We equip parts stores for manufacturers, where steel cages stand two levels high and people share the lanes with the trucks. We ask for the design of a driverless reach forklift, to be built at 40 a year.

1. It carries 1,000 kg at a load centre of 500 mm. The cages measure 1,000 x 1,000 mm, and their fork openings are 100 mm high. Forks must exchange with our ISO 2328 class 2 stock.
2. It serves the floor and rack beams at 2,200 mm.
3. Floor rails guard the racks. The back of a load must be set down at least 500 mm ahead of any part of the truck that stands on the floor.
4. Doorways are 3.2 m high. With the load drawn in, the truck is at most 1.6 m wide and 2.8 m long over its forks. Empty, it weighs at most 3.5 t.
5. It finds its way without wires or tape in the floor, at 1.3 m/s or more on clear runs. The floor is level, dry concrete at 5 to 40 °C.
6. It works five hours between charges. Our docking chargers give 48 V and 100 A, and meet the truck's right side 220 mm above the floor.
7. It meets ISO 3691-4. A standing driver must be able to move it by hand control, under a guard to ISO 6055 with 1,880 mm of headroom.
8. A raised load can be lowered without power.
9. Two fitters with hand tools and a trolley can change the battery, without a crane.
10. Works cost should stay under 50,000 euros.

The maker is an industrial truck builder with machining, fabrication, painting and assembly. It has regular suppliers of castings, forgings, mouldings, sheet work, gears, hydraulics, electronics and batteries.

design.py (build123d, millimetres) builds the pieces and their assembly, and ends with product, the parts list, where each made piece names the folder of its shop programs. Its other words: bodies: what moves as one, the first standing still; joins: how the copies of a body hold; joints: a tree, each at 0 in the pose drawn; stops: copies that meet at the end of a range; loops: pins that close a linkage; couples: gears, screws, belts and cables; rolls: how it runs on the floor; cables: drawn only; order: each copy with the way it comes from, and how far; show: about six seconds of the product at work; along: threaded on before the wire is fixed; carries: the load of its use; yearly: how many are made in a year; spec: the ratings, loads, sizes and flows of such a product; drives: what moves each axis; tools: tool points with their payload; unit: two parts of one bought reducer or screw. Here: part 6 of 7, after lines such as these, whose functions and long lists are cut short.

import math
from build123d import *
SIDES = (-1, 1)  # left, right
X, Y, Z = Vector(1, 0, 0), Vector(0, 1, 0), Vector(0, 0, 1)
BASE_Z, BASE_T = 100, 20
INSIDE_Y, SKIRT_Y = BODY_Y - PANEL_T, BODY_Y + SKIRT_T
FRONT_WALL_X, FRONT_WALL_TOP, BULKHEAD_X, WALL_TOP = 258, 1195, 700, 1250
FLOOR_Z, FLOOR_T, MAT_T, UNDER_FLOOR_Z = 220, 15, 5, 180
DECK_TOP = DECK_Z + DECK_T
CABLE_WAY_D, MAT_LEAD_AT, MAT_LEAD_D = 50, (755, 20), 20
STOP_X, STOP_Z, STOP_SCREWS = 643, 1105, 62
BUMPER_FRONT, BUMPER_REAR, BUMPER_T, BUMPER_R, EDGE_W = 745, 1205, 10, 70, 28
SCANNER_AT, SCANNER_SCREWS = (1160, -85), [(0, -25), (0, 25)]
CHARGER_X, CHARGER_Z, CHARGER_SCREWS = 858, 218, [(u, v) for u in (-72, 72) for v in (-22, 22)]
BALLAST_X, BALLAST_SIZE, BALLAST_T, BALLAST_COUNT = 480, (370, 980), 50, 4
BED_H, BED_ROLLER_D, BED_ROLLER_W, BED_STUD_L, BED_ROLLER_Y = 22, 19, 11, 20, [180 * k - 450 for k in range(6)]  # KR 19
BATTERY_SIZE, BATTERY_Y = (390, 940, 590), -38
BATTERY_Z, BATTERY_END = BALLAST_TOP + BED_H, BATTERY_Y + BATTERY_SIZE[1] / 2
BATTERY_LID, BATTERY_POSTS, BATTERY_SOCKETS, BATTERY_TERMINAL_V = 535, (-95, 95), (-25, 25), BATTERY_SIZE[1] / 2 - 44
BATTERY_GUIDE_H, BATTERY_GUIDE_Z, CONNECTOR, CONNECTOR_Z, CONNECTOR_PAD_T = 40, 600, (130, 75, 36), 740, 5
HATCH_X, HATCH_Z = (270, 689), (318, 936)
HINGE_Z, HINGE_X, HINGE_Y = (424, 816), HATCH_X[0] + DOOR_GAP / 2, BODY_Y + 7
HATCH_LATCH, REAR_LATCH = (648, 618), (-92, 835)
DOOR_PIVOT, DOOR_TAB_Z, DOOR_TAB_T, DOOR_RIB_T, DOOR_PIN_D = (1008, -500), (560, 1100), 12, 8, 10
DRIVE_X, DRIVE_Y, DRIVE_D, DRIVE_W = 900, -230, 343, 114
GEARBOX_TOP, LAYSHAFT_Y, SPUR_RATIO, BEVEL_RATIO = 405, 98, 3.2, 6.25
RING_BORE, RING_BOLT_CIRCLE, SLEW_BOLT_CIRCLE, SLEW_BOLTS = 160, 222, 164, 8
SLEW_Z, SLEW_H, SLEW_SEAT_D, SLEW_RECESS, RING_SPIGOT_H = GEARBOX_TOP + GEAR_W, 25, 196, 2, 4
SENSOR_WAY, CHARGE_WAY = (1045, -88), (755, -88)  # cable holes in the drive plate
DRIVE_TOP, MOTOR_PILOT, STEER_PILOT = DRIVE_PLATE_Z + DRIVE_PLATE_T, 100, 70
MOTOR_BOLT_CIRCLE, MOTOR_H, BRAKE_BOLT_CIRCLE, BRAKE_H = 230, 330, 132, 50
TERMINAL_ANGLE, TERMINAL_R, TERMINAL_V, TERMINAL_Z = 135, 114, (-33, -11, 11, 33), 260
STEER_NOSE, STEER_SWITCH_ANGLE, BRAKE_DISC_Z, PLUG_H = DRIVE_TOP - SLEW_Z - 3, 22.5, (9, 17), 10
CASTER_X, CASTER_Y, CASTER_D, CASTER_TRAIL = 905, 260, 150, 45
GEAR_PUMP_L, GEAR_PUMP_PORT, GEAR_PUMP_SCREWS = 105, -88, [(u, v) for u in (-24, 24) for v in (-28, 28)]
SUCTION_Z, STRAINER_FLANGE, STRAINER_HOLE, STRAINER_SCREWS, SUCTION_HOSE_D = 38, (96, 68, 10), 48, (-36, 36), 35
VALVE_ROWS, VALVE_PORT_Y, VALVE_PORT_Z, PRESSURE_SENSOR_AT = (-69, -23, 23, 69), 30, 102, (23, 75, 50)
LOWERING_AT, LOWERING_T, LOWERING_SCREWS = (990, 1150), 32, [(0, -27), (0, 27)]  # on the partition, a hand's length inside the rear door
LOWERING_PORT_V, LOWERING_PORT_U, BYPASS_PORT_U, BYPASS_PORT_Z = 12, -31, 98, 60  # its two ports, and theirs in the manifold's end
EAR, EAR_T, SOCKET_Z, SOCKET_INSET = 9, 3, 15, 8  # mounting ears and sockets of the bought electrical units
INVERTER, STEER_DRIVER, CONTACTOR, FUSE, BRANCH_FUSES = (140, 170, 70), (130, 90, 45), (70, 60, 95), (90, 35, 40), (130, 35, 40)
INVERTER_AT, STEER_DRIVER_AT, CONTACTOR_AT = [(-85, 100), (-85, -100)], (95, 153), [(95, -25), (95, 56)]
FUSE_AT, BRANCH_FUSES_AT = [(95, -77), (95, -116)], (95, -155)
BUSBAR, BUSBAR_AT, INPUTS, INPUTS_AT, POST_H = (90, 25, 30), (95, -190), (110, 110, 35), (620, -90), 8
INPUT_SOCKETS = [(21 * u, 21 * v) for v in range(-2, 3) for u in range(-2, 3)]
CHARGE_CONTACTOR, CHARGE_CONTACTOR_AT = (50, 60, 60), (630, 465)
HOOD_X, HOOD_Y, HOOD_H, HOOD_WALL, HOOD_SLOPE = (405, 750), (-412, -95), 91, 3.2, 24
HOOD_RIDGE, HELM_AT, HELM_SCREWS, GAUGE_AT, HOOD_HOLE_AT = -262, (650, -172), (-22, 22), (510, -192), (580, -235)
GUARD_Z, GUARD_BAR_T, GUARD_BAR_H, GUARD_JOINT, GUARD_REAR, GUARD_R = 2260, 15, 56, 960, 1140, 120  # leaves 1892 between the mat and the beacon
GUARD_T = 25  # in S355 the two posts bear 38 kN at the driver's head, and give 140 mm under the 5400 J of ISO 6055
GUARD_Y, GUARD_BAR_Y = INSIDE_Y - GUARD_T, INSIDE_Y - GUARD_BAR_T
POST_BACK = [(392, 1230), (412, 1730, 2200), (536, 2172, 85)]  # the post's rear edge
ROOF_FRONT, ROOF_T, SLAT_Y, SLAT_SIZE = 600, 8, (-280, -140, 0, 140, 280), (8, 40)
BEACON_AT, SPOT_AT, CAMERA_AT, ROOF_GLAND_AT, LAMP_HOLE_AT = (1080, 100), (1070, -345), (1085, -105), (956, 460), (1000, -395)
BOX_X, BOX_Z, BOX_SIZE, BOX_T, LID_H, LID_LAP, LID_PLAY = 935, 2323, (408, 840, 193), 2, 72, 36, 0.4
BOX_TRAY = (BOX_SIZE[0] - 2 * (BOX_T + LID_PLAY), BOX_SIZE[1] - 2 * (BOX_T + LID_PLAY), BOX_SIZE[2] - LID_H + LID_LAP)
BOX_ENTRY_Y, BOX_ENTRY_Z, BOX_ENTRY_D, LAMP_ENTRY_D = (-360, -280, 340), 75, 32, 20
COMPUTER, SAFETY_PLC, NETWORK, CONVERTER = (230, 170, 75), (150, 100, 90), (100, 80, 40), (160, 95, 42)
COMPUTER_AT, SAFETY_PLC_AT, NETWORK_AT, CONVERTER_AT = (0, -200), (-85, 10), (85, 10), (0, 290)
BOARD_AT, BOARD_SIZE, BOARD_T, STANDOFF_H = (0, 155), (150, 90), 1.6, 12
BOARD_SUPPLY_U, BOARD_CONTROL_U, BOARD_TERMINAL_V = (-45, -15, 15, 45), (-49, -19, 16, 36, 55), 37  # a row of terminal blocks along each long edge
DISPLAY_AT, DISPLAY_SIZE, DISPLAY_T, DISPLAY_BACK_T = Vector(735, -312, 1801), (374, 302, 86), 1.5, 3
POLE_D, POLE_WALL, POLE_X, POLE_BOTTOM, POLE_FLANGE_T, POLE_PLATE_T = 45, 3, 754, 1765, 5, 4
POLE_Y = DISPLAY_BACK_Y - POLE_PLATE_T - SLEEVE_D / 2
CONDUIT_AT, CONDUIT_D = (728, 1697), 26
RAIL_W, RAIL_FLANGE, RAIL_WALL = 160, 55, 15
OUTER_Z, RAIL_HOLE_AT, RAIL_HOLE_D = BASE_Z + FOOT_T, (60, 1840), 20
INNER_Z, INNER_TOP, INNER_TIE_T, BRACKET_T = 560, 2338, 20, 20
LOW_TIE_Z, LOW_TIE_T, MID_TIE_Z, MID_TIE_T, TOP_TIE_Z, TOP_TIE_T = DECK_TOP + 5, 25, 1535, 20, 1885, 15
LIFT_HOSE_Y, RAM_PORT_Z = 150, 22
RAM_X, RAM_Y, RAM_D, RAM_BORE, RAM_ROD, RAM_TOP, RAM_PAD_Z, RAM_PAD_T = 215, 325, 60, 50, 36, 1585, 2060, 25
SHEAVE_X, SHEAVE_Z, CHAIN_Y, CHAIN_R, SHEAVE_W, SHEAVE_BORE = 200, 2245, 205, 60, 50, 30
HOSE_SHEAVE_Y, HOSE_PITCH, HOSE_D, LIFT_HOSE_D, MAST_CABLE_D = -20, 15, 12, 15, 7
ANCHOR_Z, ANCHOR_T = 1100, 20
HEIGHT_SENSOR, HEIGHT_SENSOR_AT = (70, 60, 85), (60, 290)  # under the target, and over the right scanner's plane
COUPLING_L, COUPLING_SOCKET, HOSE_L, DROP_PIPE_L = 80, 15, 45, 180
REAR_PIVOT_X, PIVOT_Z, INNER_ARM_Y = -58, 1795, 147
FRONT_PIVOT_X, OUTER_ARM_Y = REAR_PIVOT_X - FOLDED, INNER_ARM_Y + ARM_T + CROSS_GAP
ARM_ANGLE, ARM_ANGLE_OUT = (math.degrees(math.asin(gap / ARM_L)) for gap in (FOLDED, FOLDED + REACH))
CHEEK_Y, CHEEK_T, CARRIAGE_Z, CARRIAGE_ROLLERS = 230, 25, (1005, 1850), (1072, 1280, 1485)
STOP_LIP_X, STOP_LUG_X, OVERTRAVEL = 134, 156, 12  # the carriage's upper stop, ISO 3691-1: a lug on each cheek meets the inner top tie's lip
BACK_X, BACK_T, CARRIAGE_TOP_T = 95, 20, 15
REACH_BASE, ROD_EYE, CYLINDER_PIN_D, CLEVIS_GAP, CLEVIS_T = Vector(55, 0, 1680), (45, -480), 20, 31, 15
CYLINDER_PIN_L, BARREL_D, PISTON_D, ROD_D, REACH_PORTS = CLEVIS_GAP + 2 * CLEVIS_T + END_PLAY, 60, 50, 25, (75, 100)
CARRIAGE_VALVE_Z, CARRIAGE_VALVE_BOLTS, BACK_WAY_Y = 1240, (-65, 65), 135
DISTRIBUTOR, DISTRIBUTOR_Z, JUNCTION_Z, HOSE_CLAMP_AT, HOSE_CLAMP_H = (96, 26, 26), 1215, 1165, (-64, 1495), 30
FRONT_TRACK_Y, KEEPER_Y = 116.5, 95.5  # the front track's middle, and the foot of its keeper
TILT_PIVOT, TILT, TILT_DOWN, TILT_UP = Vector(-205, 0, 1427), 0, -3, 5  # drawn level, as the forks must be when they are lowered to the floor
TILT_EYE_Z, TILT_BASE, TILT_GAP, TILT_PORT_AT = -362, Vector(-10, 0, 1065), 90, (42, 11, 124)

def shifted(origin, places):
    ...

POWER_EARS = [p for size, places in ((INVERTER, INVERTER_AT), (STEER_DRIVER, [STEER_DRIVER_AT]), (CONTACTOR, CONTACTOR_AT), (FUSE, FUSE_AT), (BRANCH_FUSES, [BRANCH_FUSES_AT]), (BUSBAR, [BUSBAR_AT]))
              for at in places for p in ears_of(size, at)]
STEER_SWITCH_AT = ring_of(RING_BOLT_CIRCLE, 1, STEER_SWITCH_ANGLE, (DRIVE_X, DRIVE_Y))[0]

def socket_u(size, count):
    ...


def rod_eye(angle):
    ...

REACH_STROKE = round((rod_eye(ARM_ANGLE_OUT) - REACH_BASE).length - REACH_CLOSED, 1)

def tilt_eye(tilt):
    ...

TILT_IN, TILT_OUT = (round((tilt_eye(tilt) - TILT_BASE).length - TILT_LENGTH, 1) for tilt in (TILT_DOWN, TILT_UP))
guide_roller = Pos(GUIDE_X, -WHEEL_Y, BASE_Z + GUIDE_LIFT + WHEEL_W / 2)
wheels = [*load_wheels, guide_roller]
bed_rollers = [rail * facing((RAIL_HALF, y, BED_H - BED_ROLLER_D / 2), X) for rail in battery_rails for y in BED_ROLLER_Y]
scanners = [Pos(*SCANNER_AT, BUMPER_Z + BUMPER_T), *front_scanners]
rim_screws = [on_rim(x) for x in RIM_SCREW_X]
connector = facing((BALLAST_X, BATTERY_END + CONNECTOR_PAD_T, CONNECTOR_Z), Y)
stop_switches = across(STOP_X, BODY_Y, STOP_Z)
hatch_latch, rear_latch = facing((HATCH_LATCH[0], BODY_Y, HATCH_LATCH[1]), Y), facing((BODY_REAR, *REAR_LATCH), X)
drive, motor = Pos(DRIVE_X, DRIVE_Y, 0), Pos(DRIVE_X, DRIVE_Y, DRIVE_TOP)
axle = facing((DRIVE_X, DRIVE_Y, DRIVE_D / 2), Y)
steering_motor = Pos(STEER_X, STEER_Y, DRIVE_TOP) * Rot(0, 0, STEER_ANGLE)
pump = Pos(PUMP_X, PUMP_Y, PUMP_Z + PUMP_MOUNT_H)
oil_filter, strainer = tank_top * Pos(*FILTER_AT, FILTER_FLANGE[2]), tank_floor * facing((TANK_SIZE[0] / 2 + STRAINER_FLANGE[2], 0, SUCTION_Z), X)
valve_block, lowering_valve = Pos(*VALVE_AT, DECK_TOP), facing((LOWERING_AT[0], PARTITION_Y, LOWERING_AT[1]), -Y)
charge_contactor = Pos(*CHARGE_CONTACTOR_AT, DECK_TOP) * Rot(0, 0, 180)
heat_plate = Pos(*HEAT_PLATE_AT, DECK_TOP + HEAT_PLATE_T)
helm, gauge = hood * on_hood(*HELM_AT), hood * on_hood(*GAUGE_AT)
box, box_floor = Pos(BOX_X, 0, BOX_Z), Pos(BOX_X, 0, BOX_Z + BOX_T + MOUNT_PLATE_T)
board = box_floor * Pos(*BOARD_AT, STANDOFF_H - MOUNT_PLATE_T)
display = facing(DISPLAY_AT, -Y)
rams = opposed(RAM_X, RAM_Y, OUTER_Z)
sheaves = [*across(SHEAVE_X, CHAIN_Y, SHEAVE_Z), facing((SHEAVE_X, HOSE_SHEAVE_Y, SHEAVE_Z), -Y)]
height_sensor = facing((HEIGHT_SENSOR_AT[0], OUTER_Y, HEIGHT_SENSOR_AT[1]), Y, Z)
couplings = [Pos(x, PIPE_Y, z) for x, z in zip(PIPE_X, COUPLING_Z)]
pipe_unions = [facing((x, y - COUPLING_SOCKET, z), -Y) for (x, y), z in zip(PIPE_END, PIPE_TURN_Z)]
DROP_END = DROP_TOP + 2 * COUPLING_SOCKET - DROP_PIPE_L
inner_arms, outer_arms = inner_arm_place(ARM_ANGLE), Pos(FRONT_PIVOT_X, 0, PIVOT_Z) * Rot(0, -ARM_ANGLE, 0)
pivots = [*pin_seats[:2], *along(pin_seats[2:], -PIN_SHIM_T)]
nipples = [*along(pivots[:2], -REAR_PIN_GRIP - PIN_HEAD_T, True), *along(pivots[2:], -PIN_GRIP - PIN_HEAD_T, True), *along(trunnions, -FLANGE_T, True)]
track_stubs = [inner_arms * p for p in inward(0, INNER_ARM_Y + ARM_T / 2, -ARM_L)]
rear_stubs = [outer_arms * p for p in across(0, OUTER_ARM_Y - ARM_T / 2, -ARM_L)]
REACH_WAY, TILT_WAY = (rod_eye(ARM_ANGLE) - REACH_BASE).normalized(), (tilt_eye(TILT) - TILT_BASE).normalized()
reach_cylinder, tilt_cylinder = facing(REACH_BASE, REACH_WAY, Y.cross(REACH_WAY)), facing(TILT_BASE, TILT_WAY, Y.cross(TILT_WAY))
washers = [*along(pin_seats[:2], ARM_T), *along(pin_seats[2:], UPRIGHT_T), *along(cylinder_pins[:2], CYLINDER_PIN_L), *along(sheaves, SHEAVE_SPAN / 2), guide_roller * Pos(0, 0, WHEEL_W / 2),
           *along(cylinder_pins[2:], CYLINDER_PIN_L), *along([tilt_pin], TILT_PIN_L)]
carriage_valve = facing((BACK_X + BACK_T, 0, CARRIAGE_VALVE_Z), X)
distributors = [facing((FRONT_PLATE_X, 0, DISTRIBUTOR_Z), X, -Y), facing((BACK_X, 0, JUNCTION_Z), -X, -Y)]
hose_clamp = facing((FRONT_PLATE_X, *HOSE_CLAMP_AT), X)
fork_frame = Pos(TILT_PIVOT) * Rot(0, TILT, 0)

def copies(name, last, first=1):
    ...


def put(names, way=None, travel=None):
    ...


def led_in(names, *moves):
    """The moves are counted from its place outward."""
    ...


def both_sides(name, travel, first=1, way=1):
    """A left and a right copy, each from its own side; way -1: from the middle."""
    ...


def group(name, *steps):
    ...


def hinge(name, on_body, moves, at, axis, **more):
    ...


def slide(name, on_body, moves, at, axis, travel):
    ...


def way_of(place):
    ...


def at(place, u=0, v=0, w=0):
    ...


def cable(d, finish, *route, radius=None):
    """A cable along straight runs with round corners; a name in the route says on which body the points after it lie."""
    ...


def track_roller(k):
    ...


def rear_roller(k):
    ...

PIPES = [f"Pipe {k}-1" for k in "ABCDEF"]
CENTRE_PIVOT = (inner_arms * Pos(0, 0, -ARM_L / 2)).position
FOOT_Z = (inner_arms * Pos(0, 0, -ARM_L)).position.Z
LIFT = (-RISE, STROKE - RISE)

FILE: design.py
joints = [
    hinge("steering", "chassis", "steered drive", (DRIVE_X, DRIVE_Y, SLEW_Z + 15), Z, range=[-90, 90]),
    hinge("traction", "steered drive", "drive wheel", axle.position, -Y),
    hinge("layshaft", "steered drive", "layshaft", (DRIVE_X, DRIVE_Y + LAYSHAFT_Y, 320), Z),
    hinge("traction rotor", "chassis", "traction rotor", motor.position, Z),
    hinge("steering pinion", "chassis", "steering pinion", steering_motor.position, Z),
    hinge("caster swivel", "chassis", "caster fork", (CASTER_X, CASTER_Y, FLOOR_Z - 27), Z),
    hinge("caster wheel", "caster fork", "caster wheel", (CASTER_X + CASTER_TRAIL, CASTER_Y, CASTER_D / 2), -Y),
    hinge("left load wheel", "chassis", "left load wheel", wheels[0].position, -Y),
    hinge("right load wheel", "chassis", "right load wheel", wheels[1].position, -Y),
    hinge("guide roller", "chassis", "guide roller", guide_roller.position, Z),
    *[hinge(f"bed roller {k}", "chassis", f"bed roller {k}", at(place, w=BED_ROLLER_W / 2), X) for k, place in enumerate(bed_rollers, 1)],
    slide("lift", "chassis", "inner mast", (RAIL_W / 2, 0, INNER_Z), Z, LIFT),
    slide("carriage", "inner mast", "carriage", (RAIL_W / 2, 0, CARRIAGE_ROLLERS[1]), Z, (LIFT[0], LIFT[1] + OVERTRAVEL)),
    *[hinge(name, "inner mast", name, place.position, Y) for name, place in zip(("left sheave", "right sheave", "hose pulley"), sheaves)],
    hinge("inner arms", "carriage", "inner arms", (REAR_PIVOT_X, 0, PIVOT_Z), Y),
    hinge("left outer arm", "inner arms", "left outer arm", CENTRE_PIVOT - Y * OUTER_ARM_Y, Y),
    hinge("right outer arm", "inner arms", "right outer arm", CENTRE_PIVOT + Y * OUTER_ARM_Y, Y),
    hinge("front frame", "left outer arm", "front frame", (FRONT_PIVOT_X, -OUTER_ARM_Y, PIVOT_Z), Y),
    hinge("reach cylinder", "carriage", "reach cylinder", REACH_BASE, Y),
    slide("reach", "reach cylinder", "reach rod", REACH_BASE + REACH_WAY * 200, REACH_WAY, (0, REACH_STROKE)),
    hinge("tilt cylinder", "front frame", "tilt cylinder", TILT_BASE, Y),
    slide("tilt", "tilt cylinder", "tilt rod", TILT_BASE + TILT_WAY * 100, TILT_WAY, (TILT_IN, TILT_OUT)),
    hinge("fork pivot", "front frame", "fork carriage", TILT_PIVOT, Y),
    hinge("battery latch", "battery door", "battery latch", hatch_latch.position, Y, range=[0, 90], holds_by=["Battery latch key-1", "Battery latch-1"]),
    hinge("battery door", "chassis", "battery door", (HINGE_X, HINGE_Y, HATCH_LATCH[1]), Z, range=[0, 180], after={"battery latch": 90}, holds_by="hand"),
    hinge("rear latch", "rear door", "rear latch", rear_latch.position, X, range=[0, 90], holds_by=["Rear latch key-1", "Rear latch-1"]),
    hinge("rear door", "chassis", "rear door", (*DOOR_PIVOT, REAR_LATCH[1]), -Z, range=[0, 105], after={"rear latch": 90}, holds_by="hand"),
    hinge("steering wheel", "chassis", "steering wheel", helm.position, way_of(helm)),
]

loops = [
    {"between": ["reach rod", "inner arms"], "at": list(rod_eye(ARM_ANGLE)), "axis": list(Y)},
    {"between": ["tilt rod", "fork carriage"], "at": list(tilt_eye(TILT)), "axis": list(Y)},
    {"between": ["right outer arm", "front frame"], "at": [FRONT_PIVOT_X, OUTER_ARM_Y, PIVOT_Z], "axis": list(Y)},
    {"type": "slot", "between": ["carriage", "left outer arm"], "at": [REAR_PIVOT_X, 20 - CHEEK_Y, FOOT_Z], "axis": list(Y), "along": list(Z)},
    {"type": "slot", "between": ["front frame", "inner arms"], "at": [FRONT_PIVOT_X, -FRONT_TRACK_Y, FOOT_Z], "axis": list(Y), "along": list(Z)},
]


def wheel_steps(k):
    way = way_of(wheels[k - 1])
    rings = lambda n: [f"Wheel bearing inner ring-{n}", f"Wheel bearing outer ring-{n}"]
    spacers = [put(f"End spacer-{2 * k - 1}", way, 30), put(f"End spacer-{2 * k}", -way, 30)] if k < 3 else []
    return group(f"wheel {k}", put(f"Wheel hub-{k}"), put(f"Wheel tyre-{k}", way, 120), put(rings(2 * k - 1), -way, 30), put(f"Centre spacer-{k}", way, 110), put(rings(2 * k), way, 30), *spacers)


def fix_pin(k, travel=15):
    way = way_of(washers[k - 1])
    return [put(f"Pin washer-{k}", way, travel), put(f"Pin bolt-{k}", way, 30)]


def pivot_steps(*numbers):
    pins = copies("Rear pivot pin", 2) + copies("Pivot pin", 4)
    shims = [put(f"Pin shim-{k - 2}", Z if k < 5 else X, 120) for k in numbers if k > 2]
    return shims + [step for k in numbers for step in (group(f"pin {k}", put(pins[k - 1]), put(f"Grease nipple-{k}", way_of(nipples[k - 1]), 10)), put(f"@pin {k}", -way_of(pivots[k - 1]), 90), *fix_pin(k))]


def roller_seat_steps(place, stub, *rest):
    return [put(stub, -way_of(place), 75), *[put(name, way_of(place), 40) for name in rest]]


def sheave_steps(k, *names):
    return [put(names, X, 150), put(f"Sheave pin-{k}", -way_of(sheaves[k - 1]), 82), *fix_pin(k + 8)]


def rail_steps(k):
    rollers = [put([f"Bed roller stud-{n}", f"Bed roller-{n}"], X * SIDES[k - 1], 30) for n in range(6 * k - 5, 6 * k + 1)]
    return [group(f"rail {k}", put(f"Battery rail-{k}"), *rollers), led_in(f"@rail {k}", Z * 40, Y * 1100)]


def front_scanner_steps(k):
    return [group(f"front scanner {k}", put(f"Safety scanner-{k + 1}"), put(f"Scanner plate-{k}", -Z, 20), put(copies("Front scanner screw", 2 * k, 2 * k - 1), -Z, 20)),
            put(f"@front scanner {k}", Z, 50), put(copies("Scanner plate screw", 2 * k, 2 * k - 1), Z, 30)]


def latch_steps(name, k, way):
    return [put([f"{name} latch-1", f"{name} latch key-1"], way, 40), put(copies("Latch screw", 2 * k, 2 * k - 1), -way, 20)]


def cylinder_pin_steps(k, *way_out):
    return [led_in(f"Cylinder pin-{k}", Y * -70, *way_out), led_in(f"Pin washer-{k + 6}", Y * 30, *way_out), led_in(f"Pin bolt-{k + 6}", Y * 40, *way_out)]


def roller_steps(*firsts):
    return [step for name in ("Roller stub", "Roller shim", "Mast roller") for k in firsts for step in both_sides(name, 50, k)]


def anchor_steps(k):
    return [group(f"anchor {k}", put(f"Chain anchor-{k}"), put(f"Anchor nut-{k}", -Z, 70)), put(f"@anchor {k}", Z, 80), put(f"Anchor nut-{k + 4}", -Z, 40)]


def outer_arm_steps(k):
    out = Y * SIDES[k - 1]
    return [group(f"outer arm {k}", put(f"Outer arm-{k}"), put(f"Centre bush-{k}", -out, 40), put(f"Pivot bush-{k + 2}", out, 40),
                  *roller_seat_steps(rear_stubs[k - 1], *rear_roller(k)), put(copies("Stub screw", 6 * k, 6 * k - 5), -out, 45)),
            put(f"@outer arm {k}", out, 80), put(f"Centre cap-{k}", out, 20), put(copies("Cap screw", 6 * k, 6 * k - 5), out, 20)]


FORK_UP, FORK_AHEAD = way_of(fork_frame), -fork_frame.x_axis.direction

order = [
    # The chassis is welded in a jig and powder-coated
    put("Base plate-1"), put(["Front wall-1", "Bulkhead-1"], Z, 100), put(["Partition-1", "Drive web-1"], X, 500), put("Drive plate-1", X, 500), put("Pump bracket-1", Z, 100),
    put("Floor plate-1", X, 500), put(["Battery guide-1", "Rear battery guide-1"], Z, 700), put("Deck-1", Z, 400), put(copies("Console pillar", 4) + copies("Console tab", 2), Z, 50),
    group("left panel", put("Left panel-1"), put(copies("Door tab", 2), Y, 50)), put("@left panel", -Y, 200),
    group("right panel", put("Right panel-1"), put("Door stop-1", -Y, 50)), put("@right panel", Y, 200), put("Skirt-1", X, 500), put("Left side skirt-1", -Y, 50), put("Side skirt-1", Y, 50),
    *[step for k, s in enumerate(SIDES, 1) for step in (
        group(f"leg {k}", put(f"Leg-{k}"), put(copies("Wheel plate", 2 * k, 2 * k - 1), -X, 100), put(f"Leg nose-{k}", -X, 50)), put(f"@leg {k}", Y * s, 100), put(copies("Gusset", 2 * k, 2 * k - 1), Y * s, 200))],
    group("guard", put("Roof plate-1"), put(copies("Roof slat", 5), -Z, 60), put("Guard front bar-1", -X, 50), *both_sides("Guard side", 50), put("Guard rear bar-1", X, 250)), put("@guard", Z, 420),

    # Wheels, drive unit and pump
    put(["Hose window trim-1", "Mast window trim-1", "Motor window trim-1"], -X, 20), put(["Battery window trim-1", *copies("Plate grommet", 2)], Z, 30), put("Partition grommet-1", -Y, 20),
    *[step for k, s in enumerate(SIDES, 1) for step in (
        wheel_steps(k), put(f"@wheel {k}", Z, 200), group(f"axle {k}", put(f"Wheel axle-{k}"), put(f"Axle flag-{k}", Y * s, 20)), put(f"@axle {k}", Y * s, 200), put(f"Flag screw-{k}", Y * s, 30))],
    put("Guide post-1", Z, 60), wheel_steps(3), put("@wheel 3", Z, 150), *fix_pin(12),
    put(["Caster plate-1", "Caster fork-1", "Caster wheel-1"], -Z, 300), put(copies("Caster screw", 4), -Z, 40),
    group("drive unit", put(["Gearbox housing-1", "Gearbox input pinion-1", "Gearbox layshaft-1", "Gearbox axle-1"]), put(["Drive wheel rim-1", "Drive wheel tyre-1"], -Y, 200),
          put(copies("Wheel screw", 5), -Y, 130), put("Ring gear-1", Z, 40), put(["Slewing bearing outer ring-1", "Slewing bearing inner ring-1"], Z, 40), put(copies("Ring gear screw", SLEW_BOLTS), Z, 90)),
    put("@drive unit", -Z, 500), put(copies("Slewing bearing screw", SLEW_BOLTS), Z, 60), put("Steering switch-1", Z, 60),
    put(["Traction motor stator-1", "Traction motor rotor-1"], Z, 900), put(copies("Traction motor screw", 4), Z, 900), put(["Brake-1", "Brake disc-1"], Z, 500), put(copies("Brake screw", 3), Z, 80),
    group("steering drive", put(["Steering motor-1", "Steering motor shaft-1"]), put("Steering pinion-1", -Z, 60), put("Roller cap-5", -Z, 20), put("Roller cap screw-5", -Z, 30)),
    put("@steering drive", Z, 900), put(copies("Steering motor screw", 4), Z, 900),
    group("pump", put("Pump motor-1"), put("Gear pump-1", -Z, 30), put(copies("Gear pump screw", 4), -Z, 130)), put(copies("Pump mount", 4), Z, 850), put("@pump", Z, 850), put(copies("Pump screw", 4), Z, 850),
    put("Bumper-1", -Z, 120), put(copies("Bumper bolt", 6), -Z, 40), put("Safety edge-1", X, 520), put("Safety scanner-1", X, 100), put(copies("Scanner screw", 2), -Z, 30),
    put("Scanner visor-1", X, 120), put(copies("Visor screw", 2), X, 20),

    # The ballast goes into the coated chassis through the battery hatch, each slab on its eyebolts under a fork jib; then the roller bed
    *[led_in(slab, Z * (HATCH_Z[0] + 10 - BASE_Z - BALLAST_T * k), Y * 1100) for k, slab in enumerate([*copies("Ballast slab", 3), "Top ballast slab-1"])],
    led_in(copies("Ballast screw", 4), Z * 250, Y * 1100), *rail_steps(1), *rail_steps(2), put(copies("Rail screw", 4), Z, 60), put("Battery buffer-1", Y, 1100),

    # Outer mast
    group("outer mast", put("Mast foot-1"), put(["Left outer rail-1", "Right outer rail-1"], Z, 50), put(["Mast low tie-1", "Mast middle tie-1", "Mast top tie-1"], X, 200), put("Lidar pole-1", Z, 50),
          put("Tie rib-1", X, 80), *both_sides("Tie cheek", 50),
          *front_scanner_steps(1), *front_scanner_steps(2),
          group("lidar head", put("Lidar pole slide-1"), put("Lidar shelf-1", Z, 80),
                *[step for k, s in enumerate(SIDES, 1) for step in (put(copies("Shelf screw", 2 * k, 2 * k - 1), Y * s, 25), led_in(copies("Shelf nut", 2 * k, 2 * k - 1), Y * -s * 12, X * 200))],
                put("Lidar plate-1", Z, 20), put(copies("Lidar plate screw", 2), Z, 30), put(copies("Lidar nut", 2), -Z, 20),
                put(["Lidar body-1", "Lidar head-1", "Lidar window-1"], Z, 30), put(copies("Lidar screw", 4), -Z, 30)),
          put("@lidar head", X, 100), put(copies("Pole clamp screw", 2), -X, 30), put(copies("Lidar nut", 4, 3), X, 20),
          *[put([f"Lift cylinder-{k}", f"Lift cylinder rod-{k}"], Z, 1900) for k in (1, 2)], *both_sides("Cylinder clamp bolt", 60),
          put("Height sensor-1", Y, 50), put(copies("Height sensor screw", 2), Y, 20),
          *anchor_steps(1), *anchor_steps(2),
          group("pipe bank", put("Pipe plate-1"), put(PIPES, -Y, 220),
                *[step for k in range(1, 7) for step in (
                    group(f"hose {k}", put(f"Short hose-{k}"), put(f"Hose coupling-{k}", Z, 50), put(f"Hose coupling-{k + 6}", -Z, 50)), put(f"@hose {k}", -Z, 40))],
                group("drop pipes", put("Pipe bar-1"), put(copies("Drop pipe", 6), Z, 200)), put("@drop pipes", -Z, 40), put(copies("Hose coupling", 18, 13), -Z, 40)),
          put("@pipe bank", -Y, 240), put(copies("Pipe plate screw", 2) + copies("Pipe bar screw", 2), -Y, 50), put(copies("Hose coupling", 24, 19), Y, 40)),
    put("@outer mast", -X, 800), led_in(copies("Mast foot screw", 4), Z * 80, X * -600), led_in(copies("Mast tie bolt", 4), X * 50, Z * 450),

    # Inner mast, with the reach carriage run in from below
    group("inner mast", put("Inner top tie-1"), put(copies("Ram bracket", 2) + copies("Sheave cheek", 6), -Z, 50), put("Sheave beam-1", -Z, 100), put(copies("Ram pad", 2), -Z, 50),
          put(copies("Inner rail", 2), -X, 50), put("Inner low tie-1", X, 50), *roller_steps(1, 3),
          *sheave_steps(1, "Sheave bearing-1", "Sheave-1"), *sheave_steps(2, "Sheave bearing-2", "Sheave-2"), *sheave_steps(3, "Hose pulley bearing-1", "Hose pulley-1"),
          group("carriage", put("Upper back plate-1"), put([*copies("Pivot lug", 2), *copies("Outer pivot lug", 2), *copies("Cylinder lug", 2)], -X, 50), *both_sides("Carriage cheek", 50), put("Carriage top-1", Z, 50),
                put("Lower back plate-1", X, 80), put("Anchor plate-1", X, 120), *both_sides("Rear track", 50, way=-1), *both_sides("Track keeper", 50, way=-1),
                *roller_steps(5, 7, 9),
                put(copies("Plate grommet", 4, 3), -X, 30), *anchor_steps(3), *anchor_steps(4), put("Carriage valve-1", X, 80), put(copies("Carriage valve screw", 2), X, 60),
                put("Sensor distributor-2", -X, 80), put(copies("Distributor screw", 4, 3), -X, 80),
                group("scissor", put("Lower arm web-1"), put(copies("Rod lug", 2), inner_arms.x_axis.direction, 50), *both_sides("Inner arm", 50), put("Upper arm web-1", -inner_arms.x_axis.direction, 100),
                      *both_sides("Trunnion", 70, way=-1), put(copies("Trunnion screw", 6), Y, 45), put(copies("Trunnion screw", 12, 7), -Y, 45),
                      *both_sides("Pivot bush", 40, way=-1), *both_sides("Grease nipple", 10, 7, -1), *[step for k in (1, 2) for step in roller_seat_steps(track_stubs[k - 1], *track_roller(k))],
                      *outer_arm_steps(1), *outer_arm_steps(2),
                      put(["Reach cylinder-1", "Reach cylinder rod-1"], X, 200), *cylinder_pin_steps(2, X * 300)),
                led_in("@scissor", Z * -75, X * -400), *pivot_steps(1, 2), *cylinder_pin_steps(1, X * -40, Z * -900),
                group("front frame", put("Front plate-1"), put(copies("Front track", 2) + copies("Keeper web", 2), X, 50), put(copies("Track keeper", 4, 3), X, 50), *both_sides("Front upright", 50),
                      put([*copies("Tilt cheek", 2), "Sensor distributor-1", "Hose clamp-1"], X, 80), put([*copies("Distributor screw", 2), "Hose clamp screw-1"], X, 80),
                      group("fork plate", put("Fork plate-1"), put(copies("Fork hanger", 2) + copies("Cylinder lug", 4, 3), -FORK_AHEAD, 50), *both_sides("Pivot bush", 40, 5, -1),
                            put(["Tilt cylinder-1", "Tilt cylinder rod-1"], X, 80), put("Cylinder pin-3", -Y, 70), *fix_pin(13)),
                      put("@fork plate", -X, 300), *pivot_steps(5, 6), put("Tilt pin-1", -Y, 130), *fix_pin(14)),
                led_in("@front frame", Z * 62, X * -400), *pivot_steps(3, 4)),
          put("@carriage", -Z, 1400)),
    put("@inner mast", Z, 2400), put(copies("Rod screw", 2), Z, 60), put("Height target-1", Y, 250), put(copies("Target screw", 2), Y, 25),
    *both_sides("Fork", 320), put(copies("Fork lock pin", 2), FORK_UP, 40), put(copies("Fork sensor plate", 2), FORK_AHEAD, 50),
    put(copies("Fork sensor screw", 4), FORK_AHEAD, 50), put(copies("Fork sensor", 2), FORK_AHEAD, 80),
    group("backrest", put("Backrest rail-1"), put(copies("Backrest bar", 7), FORK_UP, 30), put("Backrest rail-2", FORK_UP, 30), *both_sides("Backrest side", 30)), put("@backrest", FORK_AHEAD, 150),
    *both_sides("Backrest bolt", 40), *both_sides("Backrest bolt", 40, 3), put("Pallet switch-1", -Y, 30), put(copies("Pallet switch screw", 2), -Y, 40),

    # Tank, valves and power electrics
    group("tank", put("Tank base-1"), put("Tank shell-1", Z, 30), put("Tank baffle-1", Y, 250), put("Tank side-1", Y, 30), put("Tank lid-1", Z, 30),
          put(["Tank neck-1", "Filter flange-1"], Z, 30), put([*copies("Tank neck", 3, 2), "Strainer flange-1"], X, 30),
          put(["Drain valve-1", "Sight glass-1"], X, 30), put("Suction strainer-1", X, 170), put(copies("Filter screw", 4, 3), X, 30),
          put("Breather cap-1", Z, 30), put("Return filter-1", Z, 230), put(copies("Filter screw", 2), Z, 30)),
    put("@tank", Z, 450), put(copies("Tank screw", 4), Z, 450),
    group("power panel", put("Heat plate-1"), put([*copies("Motor controller", 2), "Steering controller-1", *copies("Main contactor", 2), "Main fuse-1", "Charging fuse-1", "Branch fuses-1", "Minus busbar-1"], Z, 30),
          put(copies("Controller screw", len(POWER_EARS)), Z, 30)),
    put(["Safety input module-1", "Charging contactor-1"], Z, 450), put(copies("Module screw", 4), Z, 450),
    put("@power panel", Z, 450), put(copies("Heat plate screw", 4), Z, 450), led_in("Valve block-1", Z * 340, X * 850), put(copies("Valve block screw", 4), Z, 450),
    put("Lowering valve-1", X, 200), put(copies("Lowering valve screw", 2), -Y, 50),
    *[step for k, s in enumerate(SIDES, 1) for step in (put([f"Emergency stop switch-{k}", f"Emergency stop button-{k}"], Y * s, 80), put(copies("Switch screw", 2 * k, 2 * k - 1), Y * s, 20))],
    put(["Charging plate-1", *copies("Charging contact", 2), *copies("Pilot contact", 2)], Y, 40), put(copies("Charging plate screw", 4), Y, 40),
    put(["Battery tray-1", "Battery cells-1"], Y, 1100), put("Battery connector-1", Y, 100), put(copies("Connector screw", 2), Y, 100), put("Battery stop-1", Z, 100), put(copies("Battery stop bolt", 2), Z, 40),
    *[step for k in (1, 2) for step in (group(f"battery clamp {k}", put(f"Battery clamp bolt-{k}"), put(f"Battery clamp nut-{k}", X, 50)), put(f"@battery clamp {k}", -X, 60))],

    # Doors and console
    group("rear door", put("Rear door-1"), put(copies("Door rib", 2), Vector(-1, 1, 0).normalized(), 80), *latch_steps("Rear", 2, X)), put("@rear door", X, 250),
    led_in(copies("Door pin", 2), Z * 24, (32, 60, 0), Z * 800), led_in("Rear latch tongue-1", X * -4, Y * -25, X * -40, Z * 500), led_in("Tongue screw-2", X * -45, Z * 500),
    group("battery door", put("Battery door-1"), *latch_steps("Battery", 1, Y), put("Battery latch tongue-1", -Y, 20), put("Tongue screw-1", -Y, 20),
          *[put([f"Fixed hinge leaf-{k}", f"Door hinge leaf-{k}"], Y, 30) for k in (1, 2)], put(copies("Door leaf screw", 6), Y, 20), put(copies("Door leaf nut", 6), -Y, 20)),
    {**led_in("@battery door", (-20, 5, 0), Y * 80), "turn": {"at": [HATCH_X[1], INSIDE_Y, 0], "axis": list(-Z), "angle": 15}},
    put(copies("Hinge screw", 6), Y, 20), put("Floor mat-1", Z, 200), put("Knee pad-1", X, 100),
    group("console", put("Console-1"),
          group("hood", put("Instrument hood-1"), put(["Steering sensor-1", "Steering sensor shaft-1"], -way_of(helm), 60), put(copies("Steering sensor screw", 2), way_of(helm), 20),
                put("Steering wheel-1", way_of(helm), 40), put("Steering wheel screw-1", way_of(helm), 20),
                put("Battery gauge-1", way_of(helm), 40), put("Button nut-6", -way_of(helm), 30)), put("@hood", Z, 50)),
    led_in("@console", (55, 0, 35), Z * 92, X * 900), put(copies("Console sleeve", 4), Z, 10), put(copies("Console screw", 4), Z, 30), put(copies("Console rim screw", 2), way_of(rim_screws[0]), 20),

    # Roof box, lamps and display
    led_in(["Beacon-1", "Beacon lens-1"], Z * -80, X * 250), put("Beacon nut-1", Z, 20), put(["Blue spot lamp-1", "Camera-1"], -Z, 60), put([*copies("Box foot", 4), "Roof gland-1"], Z, 30),
    group("display", put("Display box-1"), put(copies("Display post", 4), -Y, 100), put(["Touch screen-1", "Touch screen glass-1"], Y, 60), put(copies("Screen screw", 4), -Y, 100),
          put(["Display stop button-1", *copies("Push button", 3), "Key switch-1"], Y, 60),
          put(copies("Button nut", 5), -Y, 100), group("display back", put("Display back-1"), put(copies("Pole plate nut", 4), Y, 10)), put("@display back", -Y, 30), put(copies("Display screw", 4), -Y, 20),
          group("pole bracket", put("Pole sleeve-1"), put("Pole plate-1", Y, 20)), put("@pole bracket", -Y, 50), put(copies("Pole plate screw", 4), -Y, 20),
          group("display pole", put("Display pole-1"), put("Pole flange-1", Z, 20)), put("@display pole", Z, 100), put("Pole bolt-1", -X, 20), put("Pole bolt-2", X, 20)),
    put("@display", -Z, 80), led_in(copies("Pole flange screw", 2), Z * -80, Y * 1100), put(copies("Pole flange screw", 4, 3), -Z, 150), put(["Roof grommet-1", "Pole grommet-1"], Z, 25),
    put("Roof box-1", Z, 50), *both_sides("Lid nut", 10, way=-1), *both_sides("Lid nut", 10, 3, -1),
    put(copies("Grommet", 3), -X, 20), put("Lamp grommet-1", -Z, 20), *both_sides("Antenna", 30), *both_sides("Antenna nut", 20, way=-1),
    group("roof panel", put("Mounting plate-1"), put(copies("Board standoff", 6), -Z, 20), put("Interface board-1", Z, 20), put(copies("Board screw", 6), Z, 20),
          put(["Navigation computer-1", "Safety controller-1", "Wireless switch-1", "Converter-1"], Z, 30), put(copies("Unit screw", 8), Z, 20)),
    put("@roof panel", Z, 200), put(copies("Box screw", 4), Z, 30), put("Roof lid-1", Z, 200), *both_sides("Lid screw", 20), *both_sides("Lid screw", 20, 3),
    *[step for k, s in enumerate(SIDES, 1) for step in (group(f"post cover {k}", put(f"Post cover-{k}"), put(f"Post cover back-{k}", Y * -s, 20)), put(f"@post cover {k}", Y * s, 40))],
    put(copies("Post cover screw", 3), -Y, 20), put(copies("Post cover screw", 6, 4), Y, 20),
]

HOSE, WIRE, RED, MOTOR_LEAD = "black rubber", "black rubber", "red rubber", "orange rubber"
CHAIN_DOWN, CHAIN_UP = SHEAVE_X - CHAIN_R, SHEAVE_X + CHAIN_R


def posts(place, size, count):
    return [at(place, u, 0, size[2] + POST_H) for u in socket_u(size, count)]


def sockets(place, size, count):
    return [at(place, u, size[1] / 2 - SOCKET_INSET, SOCKET_Z) for u in socket_u(size, count)]


def top_sockets(place, size, count):
    return [at(place, u, size[1] / 2 - SOCKET_INSET, size[2] + PLUG_H) for u in socket_u(size, count)]


def level(point, z):
    return Vector(*list(point)[:2], z)


def arch(start, end, z, *between):
    """From start to the height z, across, and from there onto end."""
    return [start, level(start, z), *[level(point, z) for point in between], level(end, z), end]


def plugged(socket, z, out=26):
    """From the height z down and into a socket that faces +y."""
    return [level(socket + Y * out, z), socket + Y * out, socket]


def linked(one, other, z, out=26):
    return plugged(one, z, out)[::-1] + plugged(other, z, out)


def over_sheave(y):
    return ["inner mast", (CHAIN_UP, y, SHEAVE_Z + CHAIN_R), (CHAIN_DOWN, y, SHEAVE_Z + CHAIN_R), "carriage"]


def through_back_plate(s, dz, x):
    """From the side of the carriage valve through the grommet beside it."""
    return ["carriage", *[(u, s * y, CARRIAGE_VALVE_Z + dz) for u, y in ((VALVE_X, 80), (VALVE_X, BACK_WAY_Y), (x, BACK_WAY_Y))]]


def bight(y, rear, front, z):
    """A loop that hangs free between the carriage and the front frame."""
    return ["reach cylinder", (rear, y, z), (front, y, z), "front frame"]


def up_the_guard(y):
    """Between the post's rear edge and the back of its cover."""
    way = FilletPolyline(*[(x + 7.5, y, z) for x, z, *_ in POST_BACK], radius=POST_BACK[1][2])
    return [way @ (k / 10) for k in range(10)]


def up_to_the_roof_box(shift):
    """From the deck up the right post, and through the roof's gland into the box."""
    y = GUARD_Y + GUARD_T / 2
    route = [(402, 380, 1190), (399, y, 1190), *up_the_guard(y)[1:], (546, y, 2132), (605, y, 2166), (880, y, 2186), (*ROOF_GLAND_AT, 2186), *FROM_GLAND, into_box(2)[-1]]
    return [Vector(point) + Vector(shift) for point in route]


def down_the_pole(dx, dy):
    x, z = CONDUIT_AT
    return [(POLE_X + dx, POLE_Y + dy, TO_POLE[-1][2] + dx), (POLE_X + dx, POLE_Y + dy, POLE_BOTTOM - 25), (x + dy, POLE_Y - 12, z + dx), (x + dy, DISPLAY_AT.Y - 62, z + dx)]


def arch_behind_display(one, other):
    return [at(display, *one, 38), at(display, *one, 62), at(display, *other, 62), at(display, *other, 38)]


def up_the_motor_bay(dx, dz, z):
    """From under the floor up through the drive plate, to the height z above the deck, and forward through the bulkhead."""
    x, y = CHARGE_WAY[0] + dx, CHARGE_WAY[1] + dz
    return [(x, y, UNDER_FLOOR_Z + dz), (x, y, z), (BULKHEAD_X - 10, y, z)]


def from_charger(dx, dz, z):
    return [(CHARGER_X + dz, SKIRT_Y, UNDER_FLOOR_Z + dx), (CHARGER_X + dz, 455, UNDER_FLOOR_Z + dx), (CHARGE_WAY[0] + dx, 455, UNDER_FLOOR_Z + dz), *up_the_motor_bay(dx, dz, z)]


def from_battery(socket, z):
    return [socket, level(socket, 926), (socket.X, 468, 926), (socket.X, 468, z)]


def into_module(lead, z):
    return [level(inputs[lead], z), inputs[lead]]


def into_box(entry, dz=0):
    y, z = BOX_ENTRY_Y[entry], BOX_Z + BOX_ENTRY_Z + dz
    return [(ROOF_FRONT - 30 - dz, y, GUARD_Z + 20 + dz), (685 - dz, y, z), (BOX_X - 140, y, z)]


traction_posts, pump_posts = (posts(heat_plate * Pos(*place), INVERTER, 5) for place in INVERTER_AT)  # B+, B-, U, V, W
traction_sockets, pump_sockets = (top_sockets(heat_plate * Pos(*place), INVERTER, 4) for place in INVERTER_AT)
steering_posts, steering_sockets = (ends(heat_plate * Pos(*STEER_DRIVER_AT), STEER_DRIVER, 4) for ends in (posts, top_sockets))
contactor_posts, contactor_sockets = ([ends(heat_plate * Pos(*place), CONTACTOR, 2) for place in CONTACTOR_AT] for ends in (posts, top_sockets))
fuse_posts, charging_fuse_posts = (posts(heat_plate * Pos(*place), FUSE, 2) for place in FUSE_AT)
branch_posts = posts(heat_plate * Pos(*BRANCH_FUSES_AT), BRANCH_FUSES, 6)  # in and out of the 40 A, the 10 A and the 5 A fuse
minus_posts, connector_posts = posts(heat_plate * Pos(*BUSBAR_AT), BUSBAR, 3), [post + Z * 7 for post in posts(connector, CONNECTOR, 4)]  # the battery's minus and plus, then the truck's
charging_posts, charging_coil = posts(charge_contactor, CHARGE_CONTACTOR, 2)[::-1], top_sockets(charge_contactor, CHARGE_CONTACTOR, 1)[0]
MODULE_LEADS = ["solenoid 1", "helm", "gauge", "left stop", "trunk", "solenoid 2", "spare 1", "spare 2", "rear scanner", "edge", "solenoid 3", "pressure", "left scanner", "brake", "pilot",
                "solenoid 4", "mast", "right scanner", "height", "mat", "drives", "stop supply", "battery", "right stop", "charging coil"]
inputs = {lead: Vector(x, y, DECK_TOP + INPUTS[2] + PLUG_H) for lead, (x, y) in zip(MODULE_LEADS, shifted(INPUTS_AT, INPUT_SOCKETS))}
battery_posts, battery_sockets = ([Vector(BALLAST_X + u, BATTERY_Y + BATTERY_TERMINAL_V, BATTERY_Z + BATTERY_LID + height) for u in row]
                                  for row, height in ((BATTERY_POSTS, 20), (BATTERY_SOCKETS, PLUG_H)))  # minus and plus; key and CAN
motor_posts = [at(motor * Rot(0, 0, TERMINAL_ANGLE), TERMINAL_R, v, TERMINAL_Z) for v in TERMINAL_V]  # U, V, W, encoder
valve_ports = [at(valve_block, u, s * VALVE_PORT_Y, VALVE_PORT_Z) for u in VALVE_ROWS for s in SIDES]
(to_carriage_a, to_carriage_b, left_drain, right_drain, left_lift, right_lift), (tank_port, pump_port) = [at(union, w=-COUPLING_L) for union in pipe_unions], valve_ports[6:]
computer, safety, network, converter = (sockets(box_floor * Pos(*place), size, count) for place, size, count in
                                        ((COMPUTER_AT, COMPUTER, 5), (SAFETY_PLC_AT, SAFETY_PLC, 7), (NETWORK_AT, NETWORK, 4), (CONVERTER_AT, CONVERTER, 2)))
safety_trunk, safety_stop, safety_buttons, safety_mode, safety_link, safety_supply, safety_relays = safety
control_terminals, supply_terminals = ([at(board, u, s * BOARD_TERMINAL_V, BOARD_T + 10) for u in row] for row, s in zip((BOARD_CONTROL_U, BOARD_SUPPLY_U), SIDES))

fork_sockets, carriage_sockets = (sockets(distributor, DISTRIBUTOR, 5) for distributor in distributors)
scanner_sockets = [at(scanner, 0, -50 - PLUG_H, 25) for scanner in scanners]
BOX_FRONT, ENTRY_Z = BOX_X - BOX_TRAY[0] / 2 - 3, BOX_Z + BOX_ENTRY_Z
FROM_GLAND = [(*ROOF_GLAND_AT, 2360), (880, ROOF_GLAND_AT[1], 2360), (830, ROOF_GLAND_AT[1], 2280), (660, ROOF_GLAND_AT[1], 2280), (660, BOX_ENTRY_Y[2], ENTRY_Z)]
TO_POLE = [(680, BOX_ENTRY_Y[0], ENTRY_Z), (680, POLE_Y, 2345), (POLE_X, POLE_Y, 2325)]
VALVE_X, VALVE_TOP, DRAIN_Z, LOOP_Y, CONDUIT_Y = BACK_X + BACK_T + 15, CARRIAGE_VALVE_Z + 55, 1462, -74, 285
fork_loop = ["carriage", (-36, CONDUIT_Y, 1830), (-36, CONDUIT_Y, 1300), *bight(CONDUIT_Y, -36, -188, 957), (-188, CONDUIT_Y, 1830)]

chains = [cable(14, "blackened steel", (CHAIN_UP, s * CHAIN_Y, MID_TIE_Z + MID_TIE_T + 100), *over_sheave(s * CHAIN_Y), (CHAIN_DOWN, s * CHAIN_Y, ANCHOR_Z + ANCHOR_T + 100), radius=CHAIN_R) for s in SIDES]

# The 12 mm hoses are DN6 and the 15 mm ones DN8, of thermoplastic SAE 100R18 for 210 bar, which bends to R32 and R50. The suction hose is DN25, and runs at 1 m/s.
# Hoses and leads are drawn without their end fittings, lugs, plugs and ties
hoses = [
    # Strainer to pump, pump to the manifold's P, its T to the return filter
    cable(SUCTION_HOSE_D, HOSE, at(strainer, w=14), at(strainer, w=132), at(pump, -4, 165, GEAR_PUMP_PORT), at(pump, 0, 46, GEAR_PUMP_PORT), radius=3 * SUCTION_HOSE_D),
    cable(16, HOSE, at(pump, 46, 0, GEAR_PUMP_PORT), at(pump, 110, 0, GEAR_PUMP_PORT), level(at(pump, 110), 1020), (770, -135, 1170), level(pump_port, 1170), pump_port, radius=52),
    cable(16, HOSE, tank_port, level(tank_port, oil_filter.position.Z + 28), at(oil_filter, 0, 105, 28), at(oil_filter, 0, 52, 28), radius=50),
    # The manifold's lift and tank galleries to the lowering valve at the rear door
    *[cable(HOSE_D, HOSE, port, port + X * 42, level(port + X * 42, z), (760, port.Y, z), end - X * 70, end, radius=37)
      for port, end, z in [(at(valve_block, BYPASS_PORT_U, s * LOWERING_PORT_V, BYPASS_PORT_Z), at(lowering_valve, LOWERING_PORT_U, s * LOWERING_PORT_V, LOWERING_T / 2), 1208 + 6 * s) for s in SIDES]],
    # Manifold to the pipe bank on the left rail
    *[cable(LIFT_HOSE_D, HOSE, port, level(port, 1130 + 15 * k), (300, -215 if k < 2 else -150, 1130 + 15 * k), (310, -310, 1010 + 15 * k), (310, y, 1010 + 15 * k), (130 + 15 * k, y, 1010 + 15 * k), (130 + 15 * k, y, 785 - 15 * k),
            level(mouth, 785 - 15 * k), mouth, radius=60) for k, (port, y, mouth) in enumerate(zip(valve_ports, range(-412, -500, -15), [at(c, w=DROP_END - COUPLING_L) for c in couplings]))],
    # Pipes A and B over the hose pulley to the carriage valve
    *[cable(HOSE_D, HOSE, end, end + Y * 30, (CHAIN_UP, y, end.Z), *over_sheave(y), (CHAIN_DOWN, y, VALVE_TOP), radius=CHAIN_R)
      for end, y in ((to_carriage_a, HOSE_SHEAVE_Y - HOSE_PITCH), (to_carriage_b, HOSE_SHEAVE_Y + HOSE_PITCH))],
    # Pipes C and D drain the heads of the lift cylinders; E and F feed their feet from the one lift gallery
    cable(HOSE_D, HOSE, left_drain, left_drain + Y * 45, (198, left_drain.Y + 45, DRAIN_Z), (RAM_X, RAM_D / 2 - RAM_Y, DRAIN_Z)),
    cable(HOSE_D, HOSE, right_drain, right_drain + Y * 255, (RAM_X, 200, DRAIN_Z), (RAM_X, RAM_Y - RAM_D / 2, DRAIN_Z)),
    *[cable(LIFT_HOSE_D, HOSE, end, end + Y * run, bend, (RAM_X, s * LIFT_HOSE_Y, 1100), (RAM_X, s * LIFT_HOSE_Y, OUTER_Z + RAM_PORT_Z), at(ram, 0, RAM_D / 2, RAM_PORT_Z))
      for end, run, bend, s, ram in zip((left_lift, right_lift), (65, 155), ((RAM_X, -70, 1300), (RAM_X, LIFT_HOSE_Y, right_lift.Z)), SIDES, rams)],
    # Carriage valve up the back plate to the reach cylinder's base
    *[cable(HOSE_D, HOSE, *through_back_plate(1, 6.5 * s, 50 + 6.5 * s), (70 + 6.5 * s, y, 1420), (76, y, 1790), (-12, y, 1790), "reach cylinder", at(reach_cylinder, 0, y, port), at(reach_cylinder, 0, 46, port), radius=37)
      for s, y, port in zip(SIDES, (96, 82), REACH_PORTS[::-1])],
    # Carriage valve to both ends of the tilt cylinder: 1000 mm hang free, and span 800 at full reach
    *[cable(HOSE_D, HOSE, *through_back_plate(-1, -6.5 * s, 50), (6.5 * s - 10, LOOP_Y, CARRIAGE_VALVE_Z - 30 - 6.5 * s), *bight(LOOP_Y, 6.5 * s - 10, -130 - 6.5 * s, 940 - 6.5 * s),
            at(hose_clamp, -10 * s, -60, HOSE_CLAMP_H / 2), at(hose_clamp, -10 * s, 85 + 7 * s, HOSE_CLAMP_H / 2), level(port, HOSE_CLAMP_AT[1] + 85 + 7 * s), "tilt cylinder", port + Z * 40, port)
      for s, port in zip(SIDES[::-1], [at(tilt_cylinder, TILT_PORT_AT[0], s * TILT_PORT_AT[1], TILT_PORT_AT[2]) for s in SIDES])],
]

power_leads = [
    *[cable(14, colour, *arch(cell, post, 926), radius=42) for colour, cell, post in zip((WIRE, RED), battery_posts, connector_posts)],
    *[cable(14, colour, *arch(post, end, z)) for colour, post, end, z in zip((WIRE, RED), connector_posts[2:], (minus_posts[0], fuse_posts[0]), (1215, 1235))],
    cable(14, RED, *arch(fuse_posts[1], contactor_posts[0][0], 1110), radius=42), cable(14, RED, *arch(contactor_posts[0][1], contactor_posts[1][1], 1110), radius=40),
    *[cable(12, RED, *arch(contactor_posts[1][0], unit[0], z)) for unit, z in ((traction_posts, 1125), (pump_posts, 1140))],
    *[cable(12, WIRE, *arch(post, unit[1], z)) for post, unit, z in ((minus_posts[0], traction_posts, 1155), (minus_posts[1], pump_posts, 1090))],
    cable(6, RED, *arch(contactor_posts[1][0], branch_posts[0], 1095)), cable(6, RED, *arch(branch_posts[1], steering_posts[0], 1105)), cable(6, WIRE, *arch(minus_posts[2], steering_posts[1], 1170, (620, 150))),
    *[cable(12, MOTOR_LEAD, *arch(traction_posts[2 + k], motor_posts[k], 1180 - 14 * k, (665, -82), (770, -82))) for k in range(3)],
    *[cable(12, MOTOR_LEAD, *arch(pump_posts[2 + k], at(pump, 30 * k - 30, 20, 300), 1135 - 14 * k, (660, -105), (740, -105))) for k in range(3)],
    cable(10, MOTOR_LEAD, *arch(steering_posts[3], at(steering_motor, -38, 0, 280 + PLUG_H), 1085, (670, 200), (670, -125), (960, -125))),
    *[cable(12, colour, *from_charger(dx, 0, 1060 + dx), level(post, 1060 + dx), post, radius=40) for colour, dx, post in ((WIRE, -7, minus_posts[2]), (RED, 7, charging_posts[1]))],
    cable(12, RED, *arch(charging_posts[0], charging_fuse_posts[0], 1085, (635, 380)), radius=40), cable(12, RED, *arch(charging_fuse_posts[1], contactor_posts[0][0], 1130), radius=40),
    *[cable(6, RED, *arch(fuse_posts[1], branch_posts[k], 1040)) for k in (2, 4)],
    *[cable(4, RED, *arch(branch_posts[5], socket, z, (640, socket.Y + 24), socket + Y * 24)) for socket, z in ((pump_sockets[1], 1072), (traction_sockets[1], 1078), (steering_sockets[1], 1066))],
    *[cable(6, WIRE, post, level(post, 1190 + d), *up_to_the_roof_box((-2.7, d, 1.5)), (810, 385 + d, converter[0].Z + 10), converter[0] + Vector(d, 55, 0), converter[0] + X * d, radius=40)
      for post, d in ((branch_posts[3], -3.1), (minus_posts[2], 3.1))],
    # The stop circuit: from the board's relays to both contactors and on to the module's outputs; the mirror contacts' loop runs back in the same cable
    cable(6, WIRE, contactor_sockets[0][0], level(contactor_sockets[0][0], 1180), *up_to_the_roof_box((2.2, 0, -4)), level(control_terminals[1], 2445), control_terminals[1], radius=40),
    cable(6, WIRE, *arch(contactor_sockets[0][1], contactor_sockets[1][1], 1088, contactor_sockets[0][1] + X * 40, contactor_sockets[1][1] + X * 40)),
    cable(6, WIRE, *arch(contactor_sockets[1][0], inputs["stop supply"], 1096, contactor_sockets[1][0] + Y * 40, (650, 308), (650, 0))),
]

signal_leads = [
    # On the deck
    cable(6, WIRE, *arch(traction_sockets[0], motor_posts[3], 1100, traction_sockets[0] + Y * 40, (690, 407), (690, -145))),
    cable(6, WIRE, *arch(at(motor, 0, 45, MOTOR_H + BRAKE_H + PLUG_H), inputs["brake"], 1072)),
    *[cable(6, WIRE, *arch(socket, end, z, (680, socket.Y), (680, -150)))
      for socket, z, end in ((steering_sockets[2], 1048, at(steering_motor, w=308 + PLUG_H)), (steering_sockets[3], 1036, Vector(*STEER_SWITCH_AT, DRIVE_TOP + 30)))],
    cable(6, WIRE, *arch(traction_sockets[3], steering_sockets[0], 1060)),
    cable(6, WIRE, *arch(traction_sockets[2], pump_sockets[2], 1066, (470, 325), (470, 215))), cable(6, WIRE, *arch(pump_sockets[3], inputs["drives"], 1058, (475, 150), (475, 0))),
    cable(5, WIRE, *arch(charging_coil, inputs["charging coil"], 1042, (660, 405), (660, 240))),
    cable(5, WIRE, *from_charger(0, -11, 1022), *into_module("pilot", 1022)),
    cable(5, WIRE, (*MAT_LEAD_AT, FLOOR_Z + FLOOR_T), (*MAT_LEAD_AT, UNDER_FLOOR_Z + 11), *up_the_motor_bay(0, 11, 1016), *into_module("mat", 1016)),
    cable(5, WIRE, *from_battery(battery_sockets[1], 1150), (655, 300, 1150), *into_module("battery", 1150)),
    *[cable(5, WIRE, *arch(at(valve_block, u, 0, 157), inputs[f"solenoid {k}"], 1146 - 6 * k)) for k, u in enumerate(VALVE_ROWS, 1)],
    cable(5, WIRE, *arch(at(valve_block, *PRESSURE_SENSOR_AT) + Vector(0, -8, 11), inputs["pressure"], 1040, (540, -30))),
    cable(5, WIRE, at(stop_switches[0], w=-55), at(stop_switches[0], w=-85), (678, -420, STOP_Z), (678, -165, STOP_Z), *into_module("left stop", STOP_Z)),
    cable(5, WIRE, at(stop_switches[1], w=-55), *into_module("right stop", STOP_Z)),
    # These two have 400 mm to spare, so that the console can be lifted and their plugs drawn
    *[cable(5, WIRE, end, end - way_of(helm) * 14, (HOOD_HOLE_AT[0], y, 1415), (HOOD_HOLE_AT[0], y, z), (HOOD_HOLE_AT[0], y + 320, z), (inputs[lead].X + 20, y + 320, z), *into_module(lead, z), radius=15)
      for end, lead, y, z in ((at(helm, w=-HOOD_WALL - 28), "helm", HOOD_HOLE_AT[1], 1330), (at(gauge, w=-22), "gauge", HOOD_HOLE_AT[1] + 8, 1340))],
    *[cable(6, WIRE, *start, (SCANNER_AT[0], -170 + dy, 185), (1088, -170 + dy, 185), (1085, SENSOR_WAY[1], 260), (SENSOR_WAY[0], SENSOR_WAY[1] + dy, 400), (SENSOR_WAY[0], SENSOR_WAY[1] + dy, z), *into_module(lead, z))
      for dy, start, lead, z in ((4, [scanner_sockets[0], scanner_sockets[0] - Y * 21], "rear scanner", 1026), (-4, [(BUMPER_REAR, -174, 88), (SCANNER_AT[0], -174, 88)], "edge", 1016))],
    # To the mast's foot, up the mast and out to the forks
    *[cable(6, WIRE, socket, socket + X * 25, level(socket + X * 25, 800), (251, s * 391, 930), (251, s * 391, 1062), (251, 30 * s + 20, 1062), (500, 5 * s, 1062), *into_module(lead, 1062))
      for socket, s, lead in zip(scanner_sockets[1:], SIDES, ("left scanner", "right scanner"))],
    cable(5, WIRE, sockets(height_sensor, HEIGHT_SENSOR, 1)[0], at(height_sensor, 0, 80, SOCKET_Z), (200, 385, 400), (200, 410, 900), (200, 410, 1050), (251, 410, 1050), (251, 100, 1050), (480, 20, 1054), *into_module("height", 1054)),
    cable(MAST_CABLE_D, WIRE, *into_module("mast", 1075)[::-1], (500, HOSE_SHEAVE_Y, 1075), (235, HOSE_SHEAVE_Y, 1075), (235, HOSE_SHEAVE_Y, 1400), (CHAIN_UP, HOSE_SHEAVE_Y, 1520),
          *over_sheave(HOSE_SHEAVE_Y), (CHAIN_DOWN, HOSE_SHEAVE_Y, 1390), level(carriage_sockets[3], 1330), carriage_sockets[3], radius=CHAIN_R),
    *[cable(4, WIRE, "carriage", socket, level(socket, 1200), (socket.X, s * (BACK_WAY_Y + 14), 1200), (socket.X, s * (BACK_WAY_Y + 14), CARRIAGE_VALVE_Z), (150, s * (BACK_WAY_Y + 14), CARRIAGE_VALVE_Z),
            at(carriage_valve, s * 100, -80, 21), at(carriage_valve, s * 47, -80, 21), radius=14) for socket, s in zip((carriage_sockets[4], carriage_sockets[1]), SIDES)],
    cable(4, WIRE, "carriage", carriage_sockets[2], level(carriage_sockets[2], 1480), (70, -60, 1560), "reach cylinder", at(reach_cylinder, 0, -60, 80), at(reach_cylinder, 0, -BARREL_D / 2, 80)),
    cable(MAST_CABLE_D, WIRE, "carriage", carriage_sockets[0], level(carriage_sockets[0], 1290), (84, 212, 1450), (-36, 212, 1760), (-36, 212, 1880), (-36, CONDUIT_Y, 1880), *fork_loop[3:-1],
          (-188, CONDUIT_Y, 1875), (-188, 78, 1875), (-188, 78, 1170), level(fork_sockets[0], 1170), fork_sockets[0], radius=75),
    cable(18, WIRE, *fork_loop, radius=75),  # its conduit
    cable(4, WIRE, "front frame", fork_sockets[2], level(fork_sockets[2], 1145), "tilt cylinder", at(tilt_cylinder, 80, 0, 55), at(tilt_cylinder, BARREL_D / 2, 0, 55)),
